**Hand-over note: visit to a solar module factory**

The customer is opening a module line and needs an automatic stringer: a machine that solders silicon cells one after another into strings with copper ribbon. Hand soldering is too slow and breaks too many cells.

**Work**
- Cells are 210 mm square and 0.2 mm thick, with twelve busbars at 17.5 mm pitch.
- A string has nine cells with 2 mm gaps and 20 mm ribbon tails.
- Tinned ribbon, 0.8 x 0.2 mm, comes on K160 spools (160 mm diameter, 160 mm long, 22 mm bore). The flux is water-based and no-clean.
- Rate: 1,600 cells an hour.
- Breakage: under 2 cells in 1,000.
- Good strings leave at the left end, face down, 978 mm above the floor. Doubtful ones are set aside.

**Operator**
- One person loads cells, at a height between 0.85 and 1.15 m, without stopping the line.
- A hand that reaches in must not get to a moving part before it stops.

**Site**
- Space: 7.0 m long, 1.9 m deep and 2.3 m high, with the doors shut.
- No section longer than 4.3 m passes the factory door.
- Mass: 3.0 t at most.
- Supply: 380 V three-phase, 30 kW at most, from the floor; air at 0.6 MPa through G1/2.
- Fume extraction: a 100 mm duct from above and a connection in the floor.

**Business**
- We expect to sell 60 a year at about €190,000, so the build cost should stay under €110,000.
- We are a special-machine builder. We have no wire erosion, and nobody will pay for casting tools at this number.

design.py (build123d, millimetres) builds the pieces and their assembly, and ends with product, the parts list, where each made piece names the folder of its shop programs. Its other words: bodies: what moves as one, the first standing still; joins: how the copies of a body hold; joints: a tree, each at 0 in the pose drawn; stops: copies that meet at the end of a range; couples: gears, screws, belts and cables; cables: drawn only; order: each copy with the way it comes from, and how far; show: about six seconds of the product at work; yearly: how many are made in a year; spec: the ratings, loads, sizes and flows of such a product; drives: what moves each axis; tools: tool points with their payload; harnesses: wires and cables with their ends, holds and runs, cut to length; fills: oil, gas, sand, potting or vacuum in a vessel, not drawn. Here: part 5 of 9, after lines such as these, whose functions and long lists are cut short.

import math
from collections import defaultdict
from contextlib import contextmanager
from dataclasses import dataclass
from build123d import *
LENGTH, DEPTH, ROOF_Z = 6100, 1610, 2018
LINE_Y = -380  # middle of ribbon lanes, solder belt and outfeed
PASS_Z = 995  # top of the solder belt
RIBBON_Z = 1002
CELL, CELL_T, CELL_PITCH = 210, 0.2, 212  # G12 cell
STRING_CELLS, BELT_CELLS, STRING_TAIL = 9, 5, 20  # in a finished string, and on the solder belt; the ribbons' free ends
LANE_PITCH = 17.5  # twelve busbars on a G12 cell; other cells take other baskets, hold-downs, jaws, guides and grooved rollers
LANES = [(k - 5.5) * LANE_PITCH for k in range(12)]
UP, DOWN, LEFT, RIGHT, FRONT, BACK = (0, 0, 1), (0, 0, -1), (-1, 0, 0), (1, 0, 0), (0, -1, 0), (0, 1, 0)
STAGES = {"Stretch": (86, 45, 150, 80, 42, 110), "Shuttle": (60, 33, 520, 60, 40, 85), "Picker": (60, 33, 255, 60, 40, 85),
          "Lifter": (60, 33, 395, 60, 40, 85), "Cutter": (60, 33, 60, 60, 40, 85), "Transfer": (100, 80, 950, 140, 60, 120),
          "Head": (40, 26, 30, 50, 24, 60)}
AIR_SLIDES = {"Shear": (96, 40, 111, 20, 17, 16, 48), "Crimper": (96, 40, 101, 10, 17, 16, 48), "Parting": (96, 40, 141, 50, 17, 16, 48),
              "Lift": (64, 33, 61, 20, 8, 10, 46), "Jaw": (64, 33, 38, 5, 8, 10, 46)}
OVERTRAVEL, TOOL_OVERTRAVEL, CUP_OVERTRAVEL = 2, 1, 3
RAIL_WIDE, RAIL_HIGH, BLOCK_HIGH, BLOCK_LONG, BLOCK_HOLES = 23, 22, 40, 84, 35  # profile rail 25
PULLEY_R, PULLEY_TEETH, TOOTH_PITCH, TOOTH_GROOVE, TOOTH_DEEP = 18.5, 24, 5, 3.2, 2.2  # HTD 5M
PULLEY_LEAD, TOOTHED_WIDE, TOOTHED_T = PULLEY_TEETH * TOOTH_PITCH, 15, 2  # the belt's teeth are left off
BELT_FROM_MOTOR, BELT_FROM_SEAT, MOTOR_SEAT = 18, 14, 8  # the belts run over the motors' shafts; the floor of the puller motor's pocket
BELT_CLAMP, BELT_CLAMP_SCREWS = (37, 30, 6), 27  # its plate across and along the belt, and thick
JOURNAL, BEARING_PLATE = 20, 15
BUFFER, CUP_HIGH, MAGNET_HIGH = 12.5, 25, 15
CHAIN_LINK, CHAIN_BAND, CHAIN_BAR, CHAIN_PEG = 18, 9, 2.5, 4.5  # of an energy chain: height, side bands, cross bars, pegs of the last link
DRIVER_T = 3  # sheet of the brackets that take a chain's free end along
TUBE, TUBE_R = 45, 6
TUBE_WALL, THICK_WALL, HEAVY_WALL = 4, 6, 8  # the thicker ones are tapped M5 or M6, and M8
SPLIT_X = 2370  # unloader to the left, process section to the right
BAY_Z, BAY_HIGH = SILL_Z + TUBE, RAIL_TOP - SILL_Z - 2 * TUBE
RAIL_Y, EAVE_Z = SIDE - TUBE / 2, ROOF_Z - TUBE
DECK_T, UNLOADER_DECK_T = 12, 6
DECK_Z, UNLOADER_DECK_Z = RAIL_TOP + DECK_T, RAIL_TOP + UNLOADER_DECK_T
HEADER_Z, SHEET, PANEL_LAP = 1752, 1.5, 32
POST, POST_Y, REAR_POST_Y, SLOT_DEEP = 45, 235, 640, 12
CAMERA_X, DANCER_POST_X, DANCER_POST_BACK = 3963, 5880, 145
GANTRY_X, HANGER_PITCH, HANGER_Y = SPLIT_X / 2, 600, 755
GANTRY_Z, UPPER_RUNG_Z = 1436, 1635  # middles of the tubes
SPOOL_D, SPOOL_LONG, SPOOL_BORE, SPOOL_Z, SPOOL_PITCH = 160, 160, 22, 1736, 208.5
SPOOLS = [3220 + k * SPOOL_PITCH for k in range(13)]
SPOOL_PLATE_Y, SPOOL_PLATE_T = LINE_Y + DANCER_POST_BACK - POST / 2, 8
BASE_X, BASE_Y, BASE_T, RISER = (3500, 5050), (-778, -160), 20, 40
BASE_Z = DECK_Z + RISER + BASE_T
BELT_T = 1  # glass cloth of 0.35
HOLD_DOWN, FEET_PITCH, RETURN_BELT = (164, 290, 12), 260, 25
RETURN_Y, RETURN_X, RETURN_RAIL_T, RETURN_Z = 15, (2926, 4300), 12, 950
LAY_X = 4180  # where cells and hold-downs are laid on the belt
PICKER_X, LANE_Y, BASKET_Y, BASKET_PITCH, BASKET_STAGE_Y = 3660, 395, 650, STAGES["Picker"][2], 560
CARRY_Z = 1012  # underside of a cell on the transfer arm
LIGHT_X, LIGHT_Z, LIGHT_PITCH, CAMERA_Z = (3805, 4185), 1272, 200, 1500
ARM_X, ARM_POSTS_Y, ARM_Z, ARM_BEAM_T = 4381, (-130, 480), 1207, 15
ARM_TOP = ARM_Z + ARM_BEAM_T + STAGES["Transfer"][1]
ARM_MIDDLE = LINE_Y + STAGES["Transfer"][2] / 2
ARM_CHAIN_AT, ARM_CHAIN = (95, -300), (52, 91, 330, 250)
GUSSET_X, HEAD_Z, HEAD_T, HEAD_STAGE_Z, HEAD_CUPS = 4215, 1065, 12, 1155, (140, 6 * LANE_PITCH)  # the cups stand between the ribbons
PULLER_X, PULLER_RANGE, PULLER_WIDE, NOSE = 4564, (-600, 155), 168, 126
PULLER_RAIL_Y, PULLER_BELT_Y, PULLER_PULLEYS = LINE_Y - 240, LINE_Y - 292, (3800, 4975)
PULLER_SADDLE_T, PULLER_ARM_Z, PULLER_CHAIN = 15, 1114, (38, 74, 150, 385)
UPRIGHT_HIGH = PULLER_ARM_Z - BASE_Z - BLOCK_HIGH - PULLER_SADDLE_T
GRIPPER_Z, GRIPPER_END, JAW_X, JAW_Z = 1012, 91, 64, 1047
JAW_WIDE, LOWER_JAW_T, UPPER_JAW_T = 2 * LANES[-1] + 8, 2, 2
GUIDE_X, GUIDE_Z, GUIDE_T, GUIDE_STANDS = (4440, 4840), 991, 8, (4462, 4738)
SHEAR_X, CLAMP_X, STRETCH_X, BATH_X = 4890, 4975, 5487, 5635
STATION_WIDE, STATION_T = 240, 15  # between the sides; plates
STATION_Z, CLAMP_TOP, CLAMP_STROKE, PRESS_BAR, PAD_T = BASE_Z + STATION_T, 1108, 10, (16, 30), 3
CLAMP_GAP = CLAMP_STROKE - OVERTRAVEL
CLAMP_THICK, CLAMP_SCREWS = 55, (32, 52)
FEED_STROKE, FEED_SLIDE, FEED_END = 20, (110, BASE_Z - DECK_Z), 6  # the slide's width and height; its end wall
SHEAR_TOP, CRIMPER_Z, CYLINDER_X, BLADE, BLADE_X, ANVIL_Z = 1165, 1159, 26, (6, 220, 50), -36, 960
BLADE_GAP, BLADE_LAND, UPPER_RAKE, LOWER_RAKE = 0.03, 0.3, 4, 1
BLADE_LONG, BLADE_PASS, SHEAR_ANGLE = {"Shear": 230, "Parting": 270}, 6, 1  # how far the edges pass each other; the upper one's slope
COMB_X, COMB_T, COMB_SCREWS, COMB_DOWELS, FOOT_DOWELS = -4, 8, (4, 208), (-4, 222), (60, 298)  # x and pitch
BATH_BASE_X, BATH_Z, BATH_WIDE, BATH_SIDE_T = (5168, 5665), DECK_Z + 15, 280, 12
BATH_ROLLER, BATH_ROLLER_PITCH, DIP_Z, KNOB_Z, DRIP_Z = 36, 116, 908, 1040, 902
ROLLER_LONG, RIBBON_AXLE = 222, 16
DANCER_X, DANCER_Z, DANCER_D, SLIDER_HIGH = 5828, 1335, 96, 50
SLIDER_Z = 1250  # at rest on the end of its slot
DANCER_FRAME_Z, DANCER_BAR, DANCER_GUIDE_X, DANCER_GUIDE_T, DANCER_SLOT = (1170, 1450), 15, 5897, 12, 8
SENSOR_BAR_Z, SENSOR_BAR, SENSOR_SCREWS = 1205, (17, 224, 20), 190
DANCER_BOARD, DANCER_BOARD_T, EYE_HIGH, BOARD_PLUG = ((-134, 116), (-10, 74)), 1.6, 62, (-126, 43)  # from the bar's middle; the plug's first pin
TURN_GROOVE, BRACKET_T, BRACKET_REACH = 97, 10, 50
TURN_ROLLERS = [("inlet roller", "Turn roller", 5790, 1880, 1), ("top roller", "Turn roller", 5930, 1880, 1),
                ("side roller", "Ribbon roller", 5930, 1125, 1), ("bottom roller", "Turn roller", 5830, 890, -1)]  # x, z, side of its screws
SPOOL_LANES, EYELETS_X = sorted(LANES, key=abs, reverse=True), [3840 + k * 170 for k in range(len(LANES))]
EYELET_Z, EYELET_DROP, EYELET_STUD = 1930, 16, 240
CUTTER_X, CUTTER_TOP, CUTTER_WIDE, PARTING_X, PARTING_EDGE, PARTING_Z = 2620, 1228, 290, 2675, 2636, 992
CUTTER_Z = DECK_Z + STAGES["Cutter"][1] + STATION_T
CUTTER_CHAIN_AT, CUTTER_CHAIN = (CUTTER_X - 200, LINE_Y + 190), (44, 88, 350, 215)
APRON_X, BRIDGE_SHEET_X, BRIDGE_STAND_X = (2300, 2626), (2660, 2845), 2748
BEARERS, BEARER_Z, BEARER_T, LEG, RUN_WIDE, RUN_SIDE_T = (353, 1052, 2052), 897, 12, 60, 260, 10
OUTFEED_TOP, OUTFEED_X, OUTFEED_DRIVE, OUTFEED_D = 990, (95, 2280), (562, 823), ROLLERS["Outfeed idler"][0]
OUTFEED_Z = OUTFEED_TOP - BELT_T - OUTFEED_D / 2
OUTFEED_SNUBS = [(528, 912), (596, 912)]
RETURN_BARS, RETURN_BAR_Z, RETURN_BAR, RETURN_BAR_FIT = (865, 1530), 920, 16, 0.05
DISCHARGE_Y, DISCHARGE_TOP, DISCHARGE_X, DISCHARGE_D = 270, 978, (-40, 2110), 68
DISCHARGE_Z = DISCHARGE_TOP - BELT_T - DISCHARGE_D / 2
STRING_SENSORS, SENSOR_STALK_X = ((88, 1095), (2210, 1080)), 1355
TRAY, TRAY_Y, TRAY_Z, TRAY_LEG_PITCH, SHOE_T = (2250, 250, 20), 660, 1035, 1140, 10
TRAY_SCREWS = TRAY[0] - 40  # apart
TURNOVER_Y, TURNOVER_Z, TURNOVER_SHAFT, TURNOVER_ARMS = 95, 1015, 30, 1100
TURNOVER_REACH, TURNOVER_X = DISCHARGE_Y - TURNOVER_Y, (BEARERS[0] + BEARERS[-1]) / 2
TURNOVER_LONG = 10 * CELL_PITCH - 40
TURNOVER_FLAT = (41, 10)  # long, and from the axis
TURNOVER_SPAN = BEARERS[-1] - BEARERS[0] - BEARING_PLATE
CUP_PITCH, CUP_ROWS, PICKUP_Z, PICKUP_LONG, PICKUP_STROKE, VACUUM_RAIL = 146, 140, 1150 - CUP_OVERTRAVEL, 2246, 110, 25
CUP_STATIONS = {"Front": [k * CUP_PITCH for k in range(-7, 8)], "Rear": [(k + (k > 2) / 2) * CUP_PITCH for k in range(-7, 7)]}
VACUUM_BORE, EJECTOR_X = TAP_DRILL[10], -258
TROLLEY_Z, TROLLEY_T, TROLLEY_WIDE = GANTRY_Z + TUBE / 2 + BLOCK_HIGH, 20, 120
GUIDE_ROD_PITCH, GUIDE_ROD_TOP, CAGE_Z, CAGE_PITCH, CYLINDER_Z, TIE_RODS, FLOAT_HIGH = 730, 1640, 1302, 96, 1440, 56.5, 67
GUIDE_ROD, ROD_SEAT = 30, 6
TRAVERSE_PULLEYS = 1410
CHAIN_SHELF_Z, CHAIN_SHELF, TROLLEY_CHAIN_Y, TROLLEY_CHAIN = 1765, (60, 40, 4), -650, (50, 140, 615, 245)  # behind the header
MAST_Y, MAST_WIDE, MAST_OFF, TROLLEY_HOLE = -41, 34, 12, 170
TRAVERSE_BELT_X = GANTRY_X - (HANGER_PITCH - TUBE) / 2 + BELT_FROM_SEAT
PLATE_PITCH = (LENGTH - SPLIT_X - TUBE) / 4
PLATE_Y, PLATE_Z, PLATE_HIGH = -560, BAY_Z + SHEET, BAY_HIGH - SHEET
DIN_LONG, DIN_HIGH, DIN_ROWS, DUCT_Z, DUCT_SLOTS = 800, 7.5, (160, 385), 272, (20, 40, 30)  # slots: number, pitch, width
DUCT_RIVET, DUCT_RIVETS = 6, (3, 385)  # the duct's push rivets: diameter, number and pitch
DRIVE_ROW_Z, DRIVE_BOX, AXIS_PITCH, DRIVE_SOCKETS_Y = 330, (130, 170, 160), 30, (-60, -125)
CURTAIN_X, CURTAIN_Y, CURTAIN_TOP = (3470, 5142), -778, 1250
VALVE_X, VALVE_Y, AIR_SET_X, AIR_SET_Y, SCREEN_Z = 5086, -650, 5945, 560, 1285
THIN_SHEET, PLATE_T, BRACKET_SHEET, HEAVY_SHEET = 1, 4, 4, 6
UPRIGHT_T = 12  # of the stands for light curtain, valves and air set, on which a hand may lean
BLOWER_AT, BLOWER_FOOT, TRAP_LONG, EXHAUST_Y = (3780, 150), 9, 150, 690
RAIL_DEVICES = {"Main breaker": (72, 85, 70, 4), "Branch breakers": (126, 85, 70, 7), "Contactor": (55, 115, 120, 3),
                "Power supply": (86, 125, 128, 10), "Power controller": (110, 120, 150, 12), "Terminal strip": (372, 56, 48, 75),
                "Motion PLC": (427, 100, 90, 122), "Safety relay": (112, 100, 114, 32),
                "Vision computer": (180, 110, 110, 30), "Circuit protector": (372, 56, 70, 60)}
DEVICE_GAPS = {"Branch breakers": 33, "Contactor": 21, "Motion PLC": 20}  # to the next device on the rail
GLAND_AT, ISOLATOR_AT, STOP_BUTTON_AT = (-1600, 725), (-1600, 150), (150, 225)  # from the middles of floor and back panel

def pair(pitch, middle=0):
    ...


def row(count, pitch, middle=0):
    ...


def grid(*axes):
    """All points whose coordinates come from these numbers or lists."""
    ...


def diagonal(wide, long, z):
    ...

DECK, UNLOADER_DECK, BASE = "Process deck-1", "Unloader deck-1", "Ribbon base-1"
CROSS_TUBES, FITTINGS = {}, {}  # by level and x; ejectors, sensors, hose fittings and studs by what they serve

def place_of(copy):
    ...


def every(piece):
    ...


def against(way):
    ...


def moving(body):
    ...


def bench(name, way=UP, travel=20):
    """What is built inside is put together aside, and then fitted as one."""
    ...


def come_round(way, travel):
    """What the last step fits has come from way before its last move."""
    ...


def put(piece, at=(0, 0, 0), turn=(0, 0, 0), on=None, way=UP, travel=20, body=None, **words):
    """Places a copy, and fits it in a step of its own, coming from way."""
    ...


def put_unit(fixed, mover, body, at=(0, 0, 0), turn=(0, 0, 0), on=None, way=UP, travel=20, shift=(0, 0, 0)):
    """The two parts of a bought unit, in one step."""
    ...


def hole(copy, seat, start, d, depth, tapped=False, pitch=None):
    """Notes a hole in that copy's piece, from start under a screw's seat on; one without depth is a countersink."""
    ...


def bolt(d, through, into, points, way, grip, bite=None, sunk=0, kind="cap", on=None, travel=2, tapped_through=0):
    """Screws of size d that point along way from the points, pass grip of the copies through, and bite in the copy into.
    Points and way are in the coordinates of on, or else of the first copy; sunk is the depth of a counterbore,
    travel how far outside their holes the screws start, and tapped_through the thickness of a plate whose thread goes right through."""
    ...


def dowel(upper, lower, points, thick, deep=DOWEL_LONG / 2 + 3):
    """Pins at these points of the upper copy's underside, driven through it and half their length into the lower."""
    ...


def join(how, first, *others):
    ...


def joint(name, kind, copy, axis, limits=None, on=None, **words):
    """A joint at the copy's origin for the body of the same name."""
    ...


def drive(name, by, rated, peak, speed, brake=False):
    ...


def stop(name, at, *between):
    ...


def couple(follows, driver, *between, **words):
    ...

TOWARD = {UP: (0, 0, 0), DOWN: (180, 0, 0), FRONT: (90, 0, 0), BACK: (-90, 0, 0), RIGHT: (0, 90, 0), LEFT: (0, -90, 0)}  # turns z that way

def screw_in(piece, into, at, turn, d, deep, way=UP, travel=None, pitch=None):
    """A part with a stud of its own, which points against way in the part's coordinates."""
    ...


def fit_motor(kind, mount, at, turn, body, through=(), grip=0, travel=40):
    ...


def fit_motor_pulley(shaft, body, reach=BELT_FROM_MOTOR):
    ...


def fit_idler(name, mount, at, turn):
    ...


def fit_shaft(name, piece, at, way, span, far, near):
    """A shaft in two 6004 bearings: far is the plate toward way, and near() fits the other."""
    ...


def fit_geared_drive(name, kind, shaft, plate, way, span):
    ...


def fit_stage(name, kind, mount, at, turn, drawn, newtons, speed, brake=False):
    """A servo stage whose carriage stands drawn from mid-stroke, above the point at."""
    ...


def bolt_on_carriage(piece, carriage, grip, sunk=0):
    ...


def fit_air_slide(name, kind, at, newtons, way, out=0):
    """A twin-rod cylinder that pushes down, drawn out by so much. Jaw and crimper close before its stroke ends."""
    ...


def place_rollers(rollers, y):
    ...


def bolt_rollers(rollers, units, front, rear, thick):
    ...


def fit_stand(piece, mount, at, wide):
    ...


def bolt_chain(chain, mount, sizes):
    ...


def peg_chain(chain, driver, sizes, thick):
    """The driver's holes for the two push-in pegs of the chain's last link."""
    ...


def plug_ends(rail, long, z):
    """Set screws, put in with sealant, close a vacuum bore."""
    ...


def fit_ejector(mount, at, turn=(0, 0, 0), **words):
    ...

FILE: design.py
def build_camera():
    post, face = "Camera post-1", POST_Y + POST / 2
    bracket = put("Light bracket", (CAMERA_X, face, LIGHT_Z), way=BACK)
    bolt(6, post, bracket, grid(0, -POST, [-115, -35]), BACK, POST, 9, sunk=SLOT_DEEP + 2, on=bracket)
    frame = put("Light frame", (CAMERA_X, LANE_Y, LIGHT_Z))
    bolt(6, frame, bracket, grid(pair(44), 10, 15), DOWN, 15, sunk=7, on=bracket)
    for y in pair(LIGHT_PITCH, LANE_Y):
        light = put("Bar light", (sum(LIGHT_X) / 2, y, LIGHT_Z), way=DOWN)
        bolt(5, frame, light, grid(pair(LIGHT_X[1] - LIGHT_X[0] - 24), 0, 15), DOWN, 15, sunk=6, on=light)
    with bench("camera", BACK):
        arm = put("Camera arm", (CAMERA_X, face, CAMERA_Z))
        camera = put("Camera", (CAMERA_X, LANE_Y, CAMERA_Z), way=BACK)
        bolt(4, arm, camera, grid(pair(18), 115, 5), BACK, LANE_Y - face - 130)
    bolt(6, post, arm, grid(0, -POST, pair(22)), BACK, POST, 9, sunk=SLOT_DEEP + 2, on=arm)


def build_transfer_arm():
    posts = [put("Arm post", (ARM_X, y, DECK_Z)) for y in ARM_POSTS_Y]
    beam = put("Arm beam", (ARM_X, ARM_MIDDLE, ARM_Z))
    for post in posts:
        bolt(8, DECK, post, [(0, 0, -DECK_T)], UP, DECK_T, 18, on=post)
        bolt(8, beam, post, [(0, 0, ARM_Z + ARM_BEAM_T - DECK_Z)], DOWN, ARM_BEAM_T, 24, sunk=9, on=post)
    bolt(4, put("Vacuum filter", (POST / 2, 0, 1130 - DECK_Z), on=posts[0], way=RIGHT), posts[0], grid(12, 0, [-85, -20]), LEFT, 12, 18, sunk=5)
    carriage = fit_stage("transfer", "Transfer", beam, (ARM_X, RETURN_Y, ARM_Z + ARM_BEAM_T), (0, 0, 90), RETURN_Y - ARM_MIDDLE, 170, 2000)
    bolt_chain(put("Arm chain", (*ARM_CHAIN_AT, ARM_BEAM_T), (0, 0, 90), on=beam), beam, ARM_CHAIN)
    with moving("transfer"):
        saddle = put("Arm saddle", (ARM_X, RETURN_Y, ARM_TOP))
        bolt_on_carriage(saddle, carriage, 12, 5.5)
        bolt(5, put("Chain bracket", (0, 0, 12), on=saddle), saddle, grid(35, pair(36), 10), DOWN, 10)
        peg_chain("Arm chain-1", "Chain bracket-1", ARM_CHAIN, 10)
        FITTINGS["head ejector"] = fit_ejector(saddle, (-64, 0, 12), tapped_through=12)
        with bench("transfer head", LEFT, 10):
            gusset = put("Arm gusset", (GUSSET_X, RETURN_Y, ARM_TOP))
            slide = fit_stage("head lift", "Head", gusset, (GUSSET_X, RETURN_Y, HEAD_STAGE_Z), TOWARD[LEFT], CARRY_Z - PASS_Z + OVERTRAVEL - STAGES["Head"][2] / 2, 80, 300, brake=True)
            with moving("head lift"):
                link = put("Head link", (GUSSET_X - STAGES["Head"][1], RETURN_Y, HEAD_Z + HEAD_T), way=LEFT)
                bolt_on_carriage(link, slide, 10, 4)
                plate = put("Head plate", (LAY_X, RETURN_Y, HEAD_Z), way=DOWN)
                bolt(5, plate, link, grid(-5, pair(26), -HEAD_T), UP, HEAD_T, on=link)
                manifold = put("Head manifold", (-HEAD_CUPS[0] / 2, 0, HEAD_T), on=plate)
                bolt(4, plate, manifold, grid(0, pair(40), -HEAD_T), UP, HEAD_T, on=manifold)
                for at in grid(pair(HEAD_CUPS[0]), pair(HEAD_CUPS[1]), 0):
                    screw_in("Sprung cup", plate, at, (0, 0, 0), 5, HEAD_T, DOWN)
                for y in pair(FEET_PITCH):
                    spacer, drop = put("Magnet spacer", (0, y, 0), on=plate, way=DOWN), HEAD_Z - CARRY_Z - HOLD_DOWN[2] - MAGNET_HIGH
                    bolt(4, [plate, spacer], put("Holding magnet", (0, y, -drop), on=plate, way=DOWN), [(0, y, HEAD_T)], DOWN, HEAD_T + drop)
        bolt(6, saddle, gusset, grid([15, 70], 0, 12), DOWN, 12, on=gusset)


def fit_gripper(arm):
    _, _, long, stroke, plate, _, _ = AIR_SLIDES["Lift"]
    case, rods = fit_air_slide("gripper lift", "Lift", (PULLER_X, LINE_Y, PULLER_ARM_Z - long), 90, DOWN, out=stroke)
    bolt(4, arm, case, grid(pair(20), 0, long + 15), DOWN, 15, sunk=6, on=case)
    with moving("gripper lift"):
        with bench("gripper", DOWN):
            body = put("Gripper body", (PULLER_X, LINE_Y, GRIPPER_Z))
            jaw = put("Lower jaw", (PULLER_X + GRIPPER_END, LINE_Y, RIBBON_Z), way=RIGHT)
            bolt(4, jaw, body, grid(LOWER_JAW_T, pair(140), GRIPPER_Z + 6 - RIBBON_Z), LEFT, LOWER_JAW_T)
            thick = AIR_SLIDES["Jaw"][1]
            bracket = put("Jaw bracket", (JAW_X - thick / 2, 0, 12), on=body)
            bolt(5, body, bracket, grid(-6, pair(44), -12), UP, 12, sunk=5.5, on=bracket)
            with bench("jaw"):
                case, pusher = fit_air_slide("jaw", "Jaw", (PULLER_X + JAW_X, LINE_Y, JAW_Z), 120, UP)
                with moving("jaw"):
                    bolt(4, put("Upper jaw", (0, 0, -plate - 1), on=pusher, way=DOWN), pusher, grid(0, pair(24), -UPPER_JAW_T), UP, UPPER_JAW_T, 6, kind="button")
            bolt(4, case, bracket, grid(thick / 2, pair(22), 20), LEFT, thick, 12)
        bolt(4, body, rods, grid(pair(18), 0, 0), UP, 12, 6, sunk=8)

def build_puller():
    stands = [fit_stand("Guide stand", BASE, (x, LINE_Y, BASE_Z), 160) for x in GUIDE_STANDS]
    guide = put("Ribbon guide", (sum(GUIDE_X) / 2, LINE_Y, GUIDE_Z))
    for name in stands:
        bolt(4, guide, name, grid(0, pair(8 * LANE_PITCH), GUIDE_Z + GUIDE_T - BASE_Z), DOWN, GUIDE_T, 6.5, sunk=4.5, on=name)
    rail = put("Puller rail", (PULLER_X + sum(PULLER_RANGE) / 2, PULLER_RAIL_Y, BASE_Z))
    bolt(6, rail, BASE, grid(row(4, 300), 0, RAIL_HIGH), DOWN, RAIL_HIGH, sunk=9)
    blocks = [put("Guide block", (x, PULLER_RAIL_Y, BASE_Z), way=RIGHT, travel=330, body="puller") for x in pair(PULLER_WIDE - BLOCK_LONG, PULLER_X)]
    for end, side, guide_block in zip(PULLER_RANGE, (-1, 1), blocks):
        with bench(f"puller stop at {end}"):
            post = put("Puller stop", (PULLER_X + end + side * (PULLER_WIDE / 2 + BUFFER + 10), PULLER_RAIL_Y, BASE_Z), (0, 0, 90 + 90 * side))
            stop("puller", end, guide_block, screw_in("End buffer", post, (10, 0, 29), TOWARD[RIGHT], 6, 10))
        bolt(6, post, BASE, grid(0, pair(28), BLOCK_HIGH - 2), DOWN, BLOCK_HIGH - 2, sunk=25)
    belt_z = BASE_Z + BELT_FROM_SEAT
    motor = fit_motor("Servo", BASE, (PULLER_PULLEYS[0], PULLER_BELT_Y, BASE_Z - MOTOR_SEAT), (0, 0, 180), "puller motor", travel=140)
    driver = fit_motor_pulley(motor[1], "puller motor", MOTOR_SEAT + BELT_FROM_SEAT)
    idler = fit_idler("puller idler", BASE, (PULLER_PULLEYS[1], PULLER_BELT_Y, belt_z), (0, 0, 90))
    bolt(4, put("Puller chain", (PULLER_X - 370, BASE_Y[0] + 2, BASE_Z)), BASE, grid([125, 140], 9, 38), DOWN, 38, sunk=30)
    with moving("puller"):
        with bench("puller carriage", UP, 45):
            saddle = put("Puller saddle", (PULLER_X, PULLER_RAIL_Y, BASE_Z + BLOCK_HIGH))
            for x in pair(24, PULLER_X - 3):  # the chain lies on its side, with its pegs upright
                hole(saddle, Pos(x, BASE_Y[0] + 2 + PULLER_CHAIN[1] - CHAIN_LINK / 2, BASE_Z + BLOCK_HIGH + PULLER_SADDLE_T), 0, CHAIN_PEG, PULLER_SADDLE_T)
            clamp = put("Puller belt clamp", (PULLER_X, PULLER_BELT_Y + PULLEY_R, BASE_Z + BLOCK_HIGH), way=DOWN)
            bolt(5, saddle, clamp, grid(pair(40), -6, PULLER_SADDLE_T), DOWN, PULLER_SADDLE_T, on=clamp)
            jaw = put("Belt clamp plate", (0, TOOTHED_T, -BELT_CLAMP[0] / 2), (-90, 0, 90), on=clamp, way=BACK)
            bolt(5, clamp, jaw, grid(pair(BELT_CLAMP_SCREWS), 0, -12 - TOOTHED_T), UP, 12 + TOOTHED_T, 6, on=jaw)
            upright = put("Puller upright", (0, 0, PULLER_SADDLE_T), on=saddle)
            bolt(6, saddle, upright, grid(pair(130), 0, 0), UP, PULLER_SADDLE_T, sunk=7)
            arm = put("Puller arm", (0, 0, UPRIGHT_HIGH), on=upright)
            bolt(6, arm, upright, grid(pair(130), 0, 15), DOWN, 15, sunk=7)
            fit_gripper(arm)
        for guide_block in blocks:
            bolt(6, saddle, guide_block, diagonal(BLOCK_HOLES, BLOCK_HOLES, BLOCK_HIGH + PULLER_SADDLE_T), DOWN, PULLER_SADDLE_T, 8, sunk=7, on=guide_block)
    belt = put("Puller belt", (PULLER_PULLEYS[0], PULLER_BELT_Y, belt_z), in_place="threaded")
    joint("puller", "slide", saddle, RIGHT, PULLER_RANGE)
    joint("puller motor", "hinge", driver, UP)
    couple("puller motor", "puller", driver, clamp, belt=belt, ratio=-360 / PULLEY_LEAD)
    couple("puller idler", "puller motor", idler, driver, belt=belt)
    drive("puller", motor, 65, 195, 1500)


def bolt_between(sides, piece, places, span, thick, d=6, **words):
    """Screws through the front and the rear side into a piece between them, at places (x, z) of that piece."""
    for side, way in zip(sides, (BACK, FRONT)):
        bolt(d, side, piece, [(x, -way[1] * (span / 2 + thick), z) for x, z in places], way, thick, on=piece, **words)


def fit_blades(name, kind, blade, holder, anvil, x, z, travel=20):
    bolt(5, put(f"Lower {blade}", (x + BLADE_GAP, LINE_Y, z), way=LEFT, travel=70), anvil, grid(0, pair(150), -28), RIGHT, BLADE[0], travel=70)
    with moving(name):
        upper = put(f"Upper {blade}", (x, LINE_Y, z + AIR_SLIDES[kind][3] - BLADE_PASS), way=LEFT, travel=travel)
        bolt(5, upper, holder, grid(-BLADE[0], pair(150), 38), RIGHT, BLADE[0])


def build_shear():
    with bench("ribbon shear", UP, 130):
        foot = put("Shear foot", (SHEAR_X, LINE_Y, BASE_Z))
        sides = [put("Shear side", (0, y, STATION_T), on=foot) for y in pair(STATION_WIDE + STATION_T)]
        for side in sides:
            bolt(6, foot, side, grid(pair(44), 0, -STATION_T), UP, STATION_T, sunk=7, on=side)
        anvil = put("Shear anvil", (SHEAR_X, LINE_Y, ANVIL_Z), way=RIGHT, travel=70)
        bolt_between(sides, anvil, grid([0, 26], 18), STATION_WIDE, STATION_T)
        comb = put("Guide comb", (SHEAR_X + COMB_X, LINE_Y, RIBBON_Z - 1))
        bolt(4, comb, anvil, grid(COMB_SCREWS[0], pair(COMB_SCREWS[1]), COMB_T), DOWN, COMB_T)
        dowel(comb, anvil, grid(COMB_DOWELS[0], pair(COMB_DOWELS[1]), 0), COMB_T, RIBBON_Z - 1 - ANVIL_Z)
        bridge = put("Shear bridge", (SHEAR_X, LINE_Y, SHEAR_TOP), travel=80)
        bolt_between(sides, bridge, grid(0, [-55, -15]), STATION_WIDE, STATION_T, 5)
        for name, kind, tool, side, z, screws in (("shear", "Shear", "Shear ram", -1, SHEAR_TOP, 30), ("crimper", "Crimper", "Crimp punch", 1, CRIMPER_Z, 16)):
            _, thick, _, _, plate, _, _ = AIR_SLIDES[kind]
            case, rods = fit_air_slide(name, kind, (SHEAR_X + side * CYLINDER_X, LINE_Y, z), 900, (side, 0, 0))
            bolt(5, case, bridge, grid(side * thick / 2, pair(78), screws), (-side, 0, 0), thick, sunk=5)
            with moving(name):
                bolt(6, put(tool, (0, 0, -plate - 1), on=rods, way=(side, 0, 0), travel=40), rods, grid(0, pair(40), -12), UP, 12, 8)
        fit_blades("shear", "Shear", "blade", "Shear ram-1", anvil, SHEAR_X + BLADE_X, RIBBON_Z)
    bolt(8, foot, BASE, grid(0, pair(STATION_WIDE + 58), STATION_T), DOWN, STATION_T)
    come_round(RIGHT, 60)
    dowel(foot, BASE, diagonal(*FOOT_DOWELS, 0), STATION_T)


def fit_clamp(name, carriage, x):
    frame = put("Clamp frame", (x, LINE_Y, BASE_Z))
    bolt(6, frame, carriage, grid(*map(pair, CLAMP_SCREWS), STATION_T), DOWN, STATION_T, 10)
    with bench(name + " head", UP, 100):
        head = put("Clamp head", (x, LINE_Y, CLAMP_TOP))
        unit = put_unit("Clamp cylinder", "Clamp rod", name, (0, 0, STATION_T), on=head, travel=90)
        bolt(5, unit[0], head, diagonal(50, 50, 62), DOWN, 62, sunk=11)
        with moving(name):
            bar = put("Press bar", (x, LINE_Y, RIBBON_Z + CLAMP_GAP + PAD_T), way=DOWN)
            bolt(6, bar, unit[1], [(0, 0, 0)], UP, PRESS_BAR[1], sunk=17)
            join("glue", put("Press pad", on=bar, way=DOWN), bar)
    bolt(6, head, frame, diagonal(36, STATION_WIDE + STATION_T, STATION_T), DOWN, STATION_T, travel=70)
    joint(name, "slide", unit[0], UP, (-CLAMP_GAP, 0))
    drive(name, unit, 1100, 1100, 200)


def fit_ribbon_roller(name, roller, axle, at):
    with bench(name, UP, 40):
        pin = put(axle, at)
        joint(name, "hinge", put(roller, at, way=FRONT, travel=BATH_WIDE, body=name), FRONT)
    return pin


def build_ribbon_feed():
    wide, high = FEED_SLIDE
    slide, table = unit = put_unit("Feed slide", "Feed table", "ribbon feed", (CLAMP_X, LINE_Y, DECK_Z), travel=high + 5)
    bolt(5, slide, DECK, [(FEED_STROKE / 2 + x, y, z) for x, y, z in diagonal(68, wide - 18, high - 3)], DOWN, high - 3, sunk=high - 11)
    joint("ribbon feed", "slide", table, RIGHT, (0, FEED_STROKE))
    drive("ribbon feed", unit, 140, 140, 300)


def build_clamps_and_bath():
    with moving("ribbon feed"):
        fit_clamp("clamp", "Feed table-1", CLAMP_X)
    with bench("bath stand"):
        base = put("Bath base", (BATH_X, LINE_Y, BATH_Z))
        sides = [put("Bath side", (0, y, 0), on=base) for y in pair(BATH_WIDE + BATH_SIDE_T)]
        for side in sides:
            bolt(5, base, side, grid(pair(26), 0, DECK_Z - BATH_Z), UP, BATH_Z - DECK_Z, sunk=6, on=side)
    bolt(8, base, DECK, [(-430, -120, 0), (-60, 120, 0)], DOWN, BATH_Z - DECK_Z, 10, sunk=9)
    carriage = fit_stage("stretch", "Stretch", base, (STRETCH_X, LINE_Y, BATH_Z), (0, 0, 180), -65, 340, 250)
    with moving("stretch"):
        fit_clamp("stretch clamp", carriage, STRETCH_X)
    shelf = put("Drip shelf", (BATH_X, LINE_Y, DRIP_Z), travel=160)
    bolt_between(sides, shelf, grid(pair(50), 6), BATH_WIDE, BATH_SIDE_T, 4)
    join("rests", put("Flux tray", (0, 0, 12), on=shelf, travel=200), shelf)
    for name, x in zip(("bath outlet roller", "bath inlet roller"), pair(BATH_ROLLER_PITCH, BATH_X)):
        bolt_between(sides, fit_ribbon_roller(name, "Bath roller", "Bath axle", (x, LINE_Y, RIBBON_Z - BATH_ROLLER / 2)), [(0, 0)], BATH_WIDE, BATH_SIDE_T)
    with bench("dip yoke", UP, 180):
        pin = fit_ribbon_roller("dip roller", "Ribbon roller", "Dip axle", (BATH_X, LINE_Y, DIP_Z))
        yoke = put("Dip yoke", (BATH_X, LINE_Y, KNOB_Z), travel=40)
        bolt_between([yoke, yoke], pin, [(0, 0)], ROLLER_LONG + 1, 8, kind="countersunk")
    for side, way in zip(sides, (FRONT, BACK)):
        knob = screw_in("Bath knob", yoke, (0, way[1] * (BATH_WIDE / 2 + BATH_SIDE_T), 0), TOWARD[way], 8, 28)
        hole(side, place_of(knob), 0, 9, BATH_SIDE_T)


def build_ribbon_supply():
    post, (low, high) = "Dancer post-1", DANCER_FRAME_Z
    with bench("dancers", FRONT):
        guide = put("Dancer guide", (DANCER_GUIDE_X, LINE_Y, low))
        limits, sliders = (0, high - DANCER_BAR - SLIDER_HIGH / 2 - SLIDER_Z), {}
        for k, y in enumerate(LANES, 1):
            name, wheel = f"dancer {k}", f"dancer pulley {k}"
            with bench(name, UP, high - low), moving(name):
                slider = sliders[name] = put("Dancer slider", (DANCER_GUIDE_X, LINE_Y + y, SLIDER_Z))
                hub, pulley = put_unit("Dancer hub", "Dancer pulley", wheel, (DANCER_X, LINE_Y + y, DANCER_Z), way=FRONT)
                hole(slider, place_of(hub) * Rot(*TOWARD[FRONT]), 3, 5, 6, tapped=True)
                joint(wheel, "hinge", pulley, FRONT)
            joint(name, "slide", slider, UP, limits, holds_by="load")
        cap = put("Dancer cap", (DANCER_GUIDE_X, LINE_Y, high - DANCER_BAR))
        bolt(5, cap, guide, grid(0, pair(213), DANCER_BAR), DOWN, DANCER_BAR)
        thick = SENSOR_BAR[0] + DANCER_BOARD_T
        bar = put("Sensor bar", (DANCER_GUIDE_X + DANCER_GUIDE_T / 2, LINE_Y, SENSOR_BAR_Z), way=RIGHT)
        board = put("Dancer board", (thick, 0, 0), Plane((0, 0, 0), FRONT, LEFT).location, on=bar, way=RIGHT)
        bolt(4, [board, bar], guide, grid(pair(SENSOR_SCREWS), 0, 0), UP, thick, 6.4)
        cheek = put("Dancer cheek", (DANCER_POST_X, SPOOL_PLATE_Y, low), way=BACK)
        bolt(5, cheek, guide, grid(0, SPOOL_PLATE_Y - LINE_Y, [40, 215]), FRONT, BRACKET_T, 11, sunk=5.2, on=guide)
        for name, slider in sliders.items():
            stop(name, limits[0], slider, guide)
            stop(name, limits[1], slider, cap)
    bolt(6, post, cheek, grid(0, POST, [40, high - low - 40]), FRONT, POST, 7, sunk=SLOT_DEEP + 2, on=cheek)
    for k, x in enumerate(SPOOLS, 1):
        name = f"spool {k}"
        motor = fit_motor("Spool motor", "Spool plate-1", (x, SPOOL_PLATE_Y + SPOOL_PLATE_T, SPOOL_Z), TOWARD[FRONT], name, grip=SPOOL_PLATE_T, travel=85)
        with moving(name):
            spindle = put("Spool spindle", on=motor[1], travel=25)
            spool = put("Ribbon spool", (x, LINE_Y + SPOOL_LONG / 2, SPOOL_Z), TOWARD[FRONT], way=FRONT, travel=SPOOL_LONG)
            screw_in("Spool knob", spindle, (0, 0, SPOOL_PLATE_Y + SPOOL_PLATE_T - LINE_Y + SPOOL_LONG / 2), (0, 0, 0), 10, 25)
        joint(name, "hinge", spool, BACK)
        drive(name, motor, 1.5, 4, 360)
    for x, y in zip(EYELETS_X, SPOOL_LANES):
        put("Ribbon eyelet", (x, LINE_Y + y, EYELET_Z + EYELET_DROP), way=FRONT, travel=EYELET_STUD)
        hole("Spool plate-1", Pos(x, SPOOL_PLATE_Y, EYELET_Z + EYELET_DROP) * Rot(*TOWARD[FRONT]), 0, 6, SPOOL_PLATE_T, tapped=True)
    for name, piece, x, z, side in TURN_ROLLERS:
        face = SPOOL_PLATE_Y - BRACKET_T
        with bench(name, FRONT):
            pin = put("Stub axle", (x, face, z))
            joint(name, "hinge", put(piece, (x, face - (ROLLER_LONG + 1) / 2, z), way=BACK, travel=ROLLER_LONG + 5, body=name), FRONT)
            bracket = put("Roller bracket", (x, face, z), (0, 90 - 90 * side, 0), way=BACK)
            bolt(8, bracket, pin, [(0, BRACKET_T, 0)], FRONT, BRACKET_T, kind="countersunk")
        mount, thick, sunk = ("Spool plate-1", SPOOL_PLATE_T, 0) if x < DANCER_X else (post, POST, SLOT_DEEP + 2)
        bolt(6, mount, bracket, grid(-BRACKET_REACH, BRACKET_T + thick, pair(36)), FRONT, thick, 9, sunk, on=bracket, travel=60)


def build_outfeed():
    bearers = []
    for x in BEARERS:
        legs = [put("Bearer leg", (x, y, UNLOADER_DECK_Z)) for y in (LINE_Y, DISCHARGE_Y)]
        bearers.append(put("Cross bearer", (x, LINE_Y, BEARER_Z)))
        for leg in legs:
            bolt(6, [bearers[-1], leg], UNLOADER_DECK, [(0, 0, BEARER_Z - UNLOADER_DECK_Z)], DOWN, BEARER_Z - UNLOADER_DECK_Z, 6, sunk=6.5, on=leg)
    stalk = put("Stalk sensor", (SENSOR_STALK_X, LINE_Y - RUN_WIDE / 2 + 14, UNLOADER_DECK_Z))
    bolt(4, stalk, UNLOADER_DECK, [(-15, 15, 8), (15, 15, 8)], DOWN, 8)
    rollers = [(f"outfeed end {k}", "Outfeed idler", x, OUTFEED_Z) for k, x in enumerate(OUTFEED_X, 1)]
    rollers += [(f"outfeed snub {k}", "Snub", *at) for k, at in enumerate(OUTFEED_SNUBS, 1)]
    half = (RUN_WIDE + RUN_SIDE_T) / 2
    with bench("outfeed frame"):
        rear = put("Outfeed side", (OUTFEED_X[0], LINE_Y + half, OUTFEED_Z))
        bed = put("Outfeed bed", (sum(OUTFEED_X) / 2, LINE_Y, OUTFEED_TOP - BELT_T), way=FRONT)
        units = place_rollers(rollers, LINE_Y)
        front = put("Outfeed side", (OUTFEED_X[0], LINE_Y - half, OUTFEED_Z), way=FRONT)
        bolt_between([front, rear], bed, grid(pair(1200), -8), RUN_WIDE, RUN_SIDE_T, 4)
        bolt_rollers(rollers, units, front, rear, RUN_SIDE_T)
        join("press", front, *[put("Return bar", (x, LINE_Y - half - RUN_SIDE_T / 2, RETURN_BAR_Z), way=FRONT, travel=2 * half + 15) for x in RETURN_BARS])
    for side, y in ((front, -half), (rear, half)):
        for bearer in bearers[::2]:
            bolt(5, bearer, side, [(0, y, -BEARER_T)], UP, BEARER_T, travel=25)
    (x, z), span = OUTFEED_DRIVE, RUN_WIDE + 2 * RUN_SIDE_T

    def cheek(piece, side, way):
        name = put(piece, (x, LINE_Y + way[1] * span / 2, z), way=way)
        bolt(6, name, side, grid(pair(108), way[1] * BEARING_PLATE, 89), against(way), BEARING_PLATE, 10)
        return name

    far = cheek("Rear outfeed cheek", rear, BACK)
    drum = fit_shaft("outfeed", "Outfeed drum", (x, LINE_Y, z), BACK, span, far, lambda: cheek("Front outfeed cheek", front, FRONT))
    joint("outfeed", "hinge", drum, FRONT)
    drive("outfeed", fit_geared_drive("outfeed", "Geared servo", drum, far, BACK, span), 23, 60, 900)
    belt = put("Outfeed belt", on=drum, in_place="threaded")
    for (name, kind, _, _), (_, shell) in zip(rollers, units):
        couple(name, "outfeed", shell, drum, belt=belt, crossed=kind == "Snub")
    for x, top in STRING_SENSORS:
        sensor = put("String sensor", (x, LINE_Y + span / 2, top), way=BACK)
        bolt(4, sensor, rear, grid(0, 3, [-153, -141]), FRONT, 3)
    bolt(4, put("Exit sensor", (TUBE, -RAIL_Y, 870), TOWARD[RIGHT], way=RIGHT), "Corner post-2", grid(0, pair(24), 38), DOWN, 38, sunk=26)
    unit = put_unit("Discharge conveyor", "Discharge drum", "discharge", (DISCHARGE_X[0], DISCHARGE_Y, DISCHARGE_Z), travel=45)
    for bearer in bearers[::2]:
        bolt(5, bearer, unit[0], grid(0, pair(RUN_WIDE + RUN_SIDE_T, DISCHARGE_Y - LINE_Y), -BEARER_T), UP, BEARER_T, travel=25)
    joint("discharge", "hinge", unit[1], FRONT)
    drive("discharge", unit, 3.5, 7, 670)


def build_string_cutter():
    stands = [put("Bridge stand", (BRIDGE_STAND_X, y, DECK_Z)) for y in pair(CUTTER_WIDE + STATION_T, LINE_Y)]
    carriage = fit_stage("cutter shift", "Cutter", DECK, (CUTTER_X, LINE_Y, DECK_Z), (0, 0, 180), -STAGES["Cutter"][2] / 2, 340, 250)
    bolt_chain(put("Cutter chain", (*CUTTER_CHAIN_AT, DECK_Z)), DECK, CUTTER_CHAIN)
    long = AIR_SLIDES["Parting"][2]
    with moving("cutter shift"):
        with bench("cutter stand"):
            foot = put("Cutter foot", (CUTTER_X, LINE_Y, CUTTER_Z))
            sides = [put("Cutter upright", (0, y, 0), on=foot) for y in pair(CUTTER_WIDE + STATION_T)]
            for side in sides:
                bolt(6, foot, side, grid(pair(38), 0, -STATION_T), UP, STATION_T, sunk=7, on=side)
        bolt_on_carriage(foot, carriage, STATION_T)
        driver = put("Chain driver", (0, STATION_T / 2, DECK_Z + CUTTER_CHAIN[1] - CUTTER_Z), on=sides[1], way=BACK)
        bolt(4, driver, sides[1], grid(pair(16), DRIVER_T, 22), FRONT, DRIVER_T)
        peg_chain("Cutter chain-1", driver, CUTTER_CHAIN, DRIVER_T)
        anvil = put("Cutter anvil", (PARTING_EDGE, LINE_Y, PARTING_Z), way=LEFT, travel=150)
        bolt_between(sides, anvil, grid([24, 48], -22), CUTTER_WIDE, STATION_T)
        with bench("cutter head", UP, 190):
            crown = put("Cutter crown", (CUTTER_X, LINE_Y, CUTTER_TOP))
            case, rods = fit_air_slide("string cutter", "Parting", (PARTING_X, LINE_Y, CUTTER_TOP - long), 900, DOWN)
            bolt(6, crown, case, grid(0, pair(76), long + 12), DOWN, 12, sunk=6.5, on=case)
            with moving("string cutter"):
                holder = put("Cutter blade holder", (PARTING_EDGE, LINE_Y, CUTTER_TOP - long - 12), way=LEFT)
                bolt(5, holder, rods, grid(0, pair(76), 2.5), RIGHT, 20, sunk=6)
        for side in sides:
            bolt(6, crown, side, grid(pair(38), 0, CUTTER_TOP + 12 - CUTTER_Z), DOWN, 12, sunk=6.5, on=side)
        fit_blades("string cutter", "Parting", "parting blade", holder, anvil, PARTING_EDGE, PARTING_Z, 70)
        apron = put("Cutter apron", (CUTTER_X, LINE_Y, PARTING_Z - 1.5), way=LEFT, travel=40)
        come_round(UP, 150)
        for side, way in zip(sides, (FRONT, BACK)):
            bolt(4, apron, side, grid([-22, -4], way[1] * (CUTTER_WIDE / 2 - 1), 32), way, 1, kind="button", travel=35)
    sheet = put("Bridge sheet", (BRIDGE_STAND_X, LINE_Y, PASS_Z - BELT_T))
    for name in stands:
        bolt(6, DECK, name, grid(pair(40), 0, -DECK_T), UP, DECK_T, on=name)
        bolt(4, sheet, name, [(14, 0, PASS_Z - BELT_T - DECK_Z)], DOWN, SHEET, 6, kind="button", on=name)


def build_turnover_and_trays():
    def bearing_stand(piece, bearer, side):
        name = put(piece, (TURNOVER_X + side * TURNOVER_SPAN / 2, TURNOVER_Y, TURNOVER_Z), way=(side, 0, 0))
        bolt(6, bearer, name, grid(side * BEARING_PLATE / 2, pair(40), BEARER_Z - BEARER_T - TURNOVER_Z), UP, BEARER_T, on=name)
        return name

    far = bearing_stand("Turnover drive stand", "Cross bearer-1", -1)
    shaft = fit_shaft("turnover", "Turnover shaft", (TURNOVER_X, TURNOVER_Y, TURNOVER_Z), LEFT, TURNOVER_SPAN, far,
                      lambda: bearing_stand("Turnover end stand", "Cross bearer-3", 1))
    joint("turnover", "hinge", shaft, LEFT, (0, 180))
    drive("turnover", fit_geared_drive("turnover", "Turnover servo", shaft, far, LEFT, TURNOVER_SPAN), 45, 60, 90, brake=True)
    with moving("turnover"):
        with bench("turnover bar", DOWN, 10):
            bar = put("Turnover bar", (TURNOVER_X, TURNOVER_Y - TURNOVER_REACH, TURNOVER_Z))
            arms = [put("Turnover arm", (x, TURNOVER_Y, TURNOVER_Z - TURNOVER_FLAT[1]), way=DOWN) for x in pair(TURNOVER_ARMS, TURNOVER_X)]
            for arm in arms:
                bolt(5, arm, bar, grid(0, pair(28, -TURNOVER_REACH), -12), UP, 12)
            for x in row(STRING_CELLS, CELL_PITCH, GANTRY_X - TURNOVER_X):  # under the middle of each cell
                screw_in("Suction cup", bar, (x, 0, 10), TOWARD[DOWN], 5, 8, DOWN)
            plug_ends(bar, TURNOVER_LONG, 0)
            FITTINGS["turnover bar"] = screw_in("Hose fitting", bar, (TURNOVER_ARMS / 2 + 35, 22, 0), TOWARD[BACK], 5, 19)
        come_round(FRONT, 70)
        for arm in arms:
            bolt(6, arm, shaft, grid(pair(20), 0, -12), UP, 12, travel=105)
    FITTINGS["turnover ejector"] = fit_ejector("Cross bearer-3", (0, 350, 0), (0, 0, 90), tapped_through=BEARER_T)
    for y in pair(2 * TRAY_Y):
        shoes = [put("Leg shoe", (x, y, UNLOADER_DECK_Z)) for x in pair(TRAY_LEG_PITCH, GANTRY_X)]
        legs = [put("Tray leg", (0, 0, SHOE_T), on=shoe, travel=55) for shoe in shoes]
        beam = put("Tray beam", (GANTRY_X, y, TRAY_Z - POST / 2))
        for shoe, leg in zip(shoes, legs):
            bolt(8, [UNLOADER_DECK, shoe], leg, [(0, 0, -UNLOADER_DECK_T)], UP, UNLOADER_DECK_T + SHOE_T, 14, on=shoe)
            bolt(8, beam, leg, [(0, 0, TRAY_Z - UNLOADER_DECK_Z)], DOWN, POST, 27, sunk=SLOT_DEEP, on=shoe)
        bolt(5, put("String tray", (GANTRY_X, y, TRAY_Z)), beam, grid(pair(TRAY_SCREWS), 0, SHEET), DOWN, SHEET, 33, kind="button")
    join("rests", put("Finished string", (0, 0, SHEET), on="String tray-1", travel=30), "String tray-1")


def build_pickup_bar():
    with moving("pickup lift"), bench("pickup bar", DOWN, 22):
        bar = put("Pickup bar", (GANTRY_X, LINE_Y, PICKUP_Z + POST / 2))
        bearers = [put("Rail bearer", (x, 0, -POST / 2), on=bar, travel=55) for x in pair(1240)]
        for bearer in bearers:
            bolt(6, bearer, bar, [(0, 0, POST + 6)], DOWN, 6, 33)
        for (name, stations), side in zip(CUP_STATIONS.items(), (-1, 1)):
            rail = put(f"{name} vacuum rail", (GANTRY_X, LINE_Y + side * CUP_ROWS / 2, PICKUP_Z), way=DOWN)
            for bearer in bearers:
                bolt(6, bearer, rail, [(0, side * (CUP_ROWS / 2 - 18), 12)], DOWN, 12)
            for x in stations:
                screw_in("Suction cup", rail, (x, 0, -VACUUM_RAIL), (0, 0, 0), 5, 10, DOWN)
            plug_ends(rail, PICKUP_LONG, -VACUUM_RAIL / 2)
            FITTINGS[f"{name.lower()} rail"] = screw_in("Hose fitting", rail, (EJECTOR_X, 0, 0), (0, 0, 0), 5, 10)
        bolt(5, put("Floating joint", (0, 0, POST / 2), on=bar), bar, grid(pair(54), 0, 12), DOWN, 12, 33)
        FITTINGS["pickup ejector"] = fit_ejector(bar, (EJECTOR_X, 0, POST / 2), bite=18)
        feet = [put("Rod foot", (x, 0, POST / 2), on=bar) for x in pair(GUIDE_ROD_PITCH)]
    with moving("pickup lift"):
        for foot, guide in zip(feet, every("Pickup guide rod")):
            bolt(8, [bar, foot], guide, [(0, 0, -POST)], UP, POST + ROD_SEAT, 21, sunk=SLOT_DEEP, on=foot, travel=25)


def build_pickup():
    blocks = []
    for beam in every("Gantry beam"):
        with bench(f"gantry guide {len(blocks) + 1}", UP, 45):
            rail = put("Gantry rail", (place_of(beam).position.X, 0, GANTRY_Z + TUBE / 2), (0, 0, 90))
            blocks.append(put("Guide block", (LINE_Y, 0, 0), on=rail, way=LEFT, travel=400, body="traverse"))
        bolt(6, rail, beam, grid(row(5, 300), 0, RAIL_HIGH), DOWN, RAIL_HIGH, 7, sunk=9)
    near, far = pair(TRAVERSE_PULLEYS)
    with bench("traverse drive", FRONT):
        at = (TRAVERSE_BELT_X + TOOTHED_WIDE + BELT_FROM_MOTOR, far, GANTRY_Z)
        plate = put("Traverse motor plate", at)
        motor = fit_motor("Traverse servo", plate, at, TOWARD[LEFT], "traverse motor")
        driver = fit_motor_pulley(motor[1], "traverse motor")
    bolt(4, "Gantry rung-2", plate, grid(-6, HANGER_Y + TUBE / 2 - far, pair(22)), FRONT, TUBE, 12, sunk=TUBE - TUBE_WALL, on=plate)
    idler = fit_idler("traverse idler", "Gantry beam-1", (TRAVERSE_BELT_X, near, GANTRY_Z), TOWARD[RIGHT])
    with moving("traverse"):
        trolley = put("Trolley", (GANTRY_X, LINE_Y, TROLLEY_Z))
        for guide_block in blocks:
            bolt(6, trolley, guide_block, grid(pair(BLOCK_HOLES), pair(BLOCK_HOLES), BLOCK_HIGH + TROLLEY_T), DOWN, TROLLEY_T, 7, sunk=7, on=guide_block)
        clamp = put("Traverse belt clamp", (TRAVERSE_BELT_X + TOOTHED_WIDE / 2, LINE_Y, GANTRY_Z + PULLEY_R + TOOTHED_T), way=DOWN, travel=100)
        jaw, grip = put("Belt clamp plate", (0, 0, -TOOTHED_T), TOWARD[DOWN], on=clamp, way=DOWN, travel=60), TROLLEY_Z + TROLLEY_T - GANTRY_Z - PULLEY_R
        bolt(5, [trolley, clamp], jaw, grid(pair(BELT_CLAMP_SCREWS), 0, -grip), UP, grip, 6, sunk=grip - 54, on=jaw)
        mast = put("Chain mast", (HANGER_PITCH / 2, MAST_Y, TROLLEY_T), on=trolley)
        come_round(LEFT, 150)
        bolt(5, mast, trolley, grid([-26, -14], 0, BRACKET_SHEET), DOWN, BRACKET_SHEET, 12)
        for x in pair(GUIDE_ROD_PITCH):
            bolt(6, put("Pickup bushing", (x, 0, TROLLEY_T), on=trolley, travel=120), trolley, diagonal(42, 42, 10), DOWN, 10, sunk=6.1)
        with bench("pickup cylinder", DOWN, 170):
            floor = put("Cage plate", (GANTRY_X, LINE_Y, CAGE_Z))
            unit = put_unit("Pickup cylinder", "Pickup piston rod", "pickup lift", (GANTRY_X, LINE_Y, CYLINDER_Z), travel=70,
                            shift=(0, 0, PICKUP_Z + POST + FLOAT_HIGH - CYLINDER_Z))
            bolt(8, floor, unit[0], diagonal(TIE_RODS, TIE_RODS, -12), UP, 12, 18)
            cheeks = [put("Cage cheek", (x, 0, 0), on=floor) for x in pair(CAGE_PITCH)]
            for cheek in cheeks:
                bolt(6, floor, cheek, grid(0, pair(44), -12), UP, 12, sunk=6.5, on=cheek)
        come_round(BACK, 140)
        for cheek in cheeks:
            bolt(6, trolley, cheek, grid(0, pair(44), TROLLEY_Z + TROLLEY_T - CAGE_Z), DOWN, TROLLEY_T, sunk=7, on=cheek)
        joint("pickup lift", "slide", unit[0], UP, (-PICKUP_STROKE, 0))
        drive("pickup lift", unit, 700, 2100, 200, brake=True)
    with moving("pickup lift"):
        guides = [put("Pickup guide rod", (x, LINE_Y, PICKUP_Z + POST + ROD_SEAT), way=DOWN, travel=245) for x in pair(GUIDE_ROD_PITCH, GANTRY_X)]
        tie = put("Rod tie", (GANTRY_X, LINE_Y, GUIDE_ROD_TOP), travel=30)
        for x, guide in zip(pair(GUIDE_ROD_PITCH), guides):
            bolt(8, tie, guide, [(x, 0, 18)], DOWN, 18, 21, sunk=9)
    shelf, (wide, _, thick) = "Chain shelf-1", CHAIN_SHELF
    bolt_chain(put("Trolley chain", (wide - TROLLEY_CHAIN[0] / 2 - 2, TROLLEY_CHAIN_Y, thick), (0, 0, 90), on=shelf, way=RIGHT, travel=60), shelf, TROLLEY_CHAIN)
    peg_chain("Trolley chain-1", mast, TROLLEY_CHAIN, BRACKET_SHEET)
    belt = put("Traverse belt", (TRAVERSE_BELT_X, 0, GANTRY_Z), in_place="threaded")
    limits = tuple(pair(2 * TRAY_Y, -LINE_Y))
    for hanger, way, end in zip(("Gantry hanger-3", "Gantry hanger-4"), (BACK, FRONT), limits):
        at = (0, way[1] * TUBE / 2, TROLLEY_Z + (TROLLEY_T + TUBE) / 2 - GANTRY_Z)
        stop("traverse", end, trolley, screw_in("End buffer", hanger, at, TOWARD[way], 6, 10))
    joint("traverse", "slide", trolley, BACK, limits)
    joint("traverse motor", "hinge", driver, LEFT)
    couple("traverse motor", "traverse", driver, clamp, belt=belt, ratio=360 / PULLEY_LEAD)
    couple("traverse idler", "traverse motor", idler, driver, belt=belt)
    drive("traverse", motor, 150, 450, 600)


def fit_isolator(panel):
    isolator = put("Isolator", (ISOLATOR_AT[0], 0, ISOLATOR_AT[1]), on=panel, way=FRONT)
    bolt(4, panel, isolator, grid(pair(48), SHEET, 0), FRONT, SHEET, 6, kind="button", on=isolator)
    handle = put("Isolator handle", on=isolator, way=BACK, travel=30, body="isolator")
    joint("isolator", "hinge", handle, BACK, (0, 90), holds_by=[isolator, handle])

def build_controls():
    put("Supply gland", (*GLAND_AT, 0), TOWARD[DOWN], on="Process floor-1", way=DOWN)
    put("Gland nut", (*GLAND_AT, SHEET), on="Process floor-1")
    fit_isolator("Process back panel-1")
    for name, x in (("Process", SPLIT_X + 480), ("Unloader", SPLIT_X - 250)):
        bolt(5, put("Earth bar", (x, RAIL_Y, BAY_Z), travel=60), f"{name} rear sill-1", grid(pair(94), 0, 20), DOWN, 20, 5, travel=40)
    rows = [(["Terminal strip", *["Power controller"] * 3], ["Main breaker", "Branch breakers", "Contactor", "Contactor", *["Power supply"] * 2]), (),
            (["Circuit protector", "Terminal strip"], ["Motion PLC", "Safety relay", "Vision computer"])]
    for bay, devices in enumerate(rows):
        left = SPLIT_X + TUBE / 2 + bay * PLATE_PITCH
        with bench(f"mounting plate {bay + 1}", FRONT):
            plate = put("Switchgear plate" if devices else "Drive plate", (left + PLATE_PITCH / 2, PLATE_Y, PLATE_Z))
            if devices:
                duct = put("Wiring duct", (0, 0, DUCT_Z), on=plate, way=FRONT)
                join("snap", duct, plate)
                for x in row(*DUCT_RIVETS):
                    hole(plate, place_of(duct) * Pos(x, 0) * Rot(*TOWARD[FRONT]), 0, DUCT_RIVET, PLATE_T)
            for z, pieces in zip(DIN_ROWS, devices):
                rail, x = put("DIN rail", (0, 0, z), on=plate, way=FRONT), 20 - DIN_LONG / 2
                bolt(4, rail, plate, grid(pair(700), -1, 0), BACK, 1, 7, kind="button")
                for piece in pieces:
                    wide = RAIL_DEVICES[piece][0]
                    join("snap", put(piece, (x + wide / 2, -DIN_HIGH, 0), on=rail, way=FRONT), rail)
                    x += wide + DEVICE_GAPS.get(piece, 25)
            for x in row(4, 180) if not devices else ():
                bolt(4, put("Servo drive", (x, 0, DRIVE_ROW_Z), on=plate, way=FRONT), plate, grid(0, -4, pair(176)), BACK, 4, 4, kind="button")
        for side, x in ((-1, left), (1, left + PLATE_PITCH)):
            u = side * (PLATE_PITCH / 2 - 11)
            bolt(4, [plate, "Process floor-1"], CROSS_TUBES[0, x], [(u, 24, PLATE_T)], DOWN, PLATE_T + SHEET, 5)
            bolt(4, plate, CROSS_TUBES[1, x], [(u, 24, PLATE_HIGH - PLATE_T)], UP, PLATE_T, 6)
    bolt(8, put("Suction blower", (0, 0, 8), on="Blower tray-1"), "Blower tray-1", grid(pair(205), 40, BLOWER_FOOT), DOWN, BLOWER_FOOT, 7)
    for x, turn in zip(CURTAIN_X, (0, 180)):
        foot = put("Curtain stand", (x, CURTAIN_Y + 20, DECK_Z))
        bolt(6, foot, DECK, grid(pair(34), 30, UPRIGHT_T), DOWN, UPRIGHT_T, 8)
        bolt(5, foot, put("Light curtain", (x, CURTAIN_Y, DECK_Z), (0, 0, turn), way=FRONT), grid(0, UPRIGHT_T, [50, 160]), FRONT, UPRIGHT_T, 8)
    for piece, x, y, units in (("Valve bracket", VALVE_X, VALVE_Y, [("Vacuum gauge", 52, 30, 28, 0), ("Valve island", 145, 70, 0, 106), ("Field box", 270, 36, 0, 100)]),
                               ("Air set bracket", AIR_SET_X, AIR_SET_Y, [("Air set", 98, 50, 30, 28)])):
        bracket = put(piece, (x, y, DECK_Z))
        bolt(6, bracket, DECK, grid(pair(24), 30, UPRIGHT_T), DOWN, UPRIGHT_T, 8)
        for unit, z, deep, u, v in units:
            name = put(unit, (0, 0, z), on=bracket, way=FRONT)
            bolt(4, name, bracket, [(-u / 2, -deep, -v / 2), (u / 2, -deep, v / 2)], BACK, deep, 8, sunk=deep - 12)
    arm = put("Screen arm", (LENGTH - TUBE, -RAIL_Y, SCREEN_Z), way=LEFT)
    bolt(6, arm, "Screen post-1", grid(-14, 0, pair(112)), RIGHT, 14, 6)
    plate = put("Screen plate", (-62, 0, 0), on=arm, way=LEFT)
    bolt(6, plate, arm, grid(-10, 0, pair(44)), RIGHT, 10)
    bolt(6, plate, put("Operator panel", (0, 300, 0), on=plate, way=RIGHT), grid(-10, 300, pair(40)), RIGHT, 10)
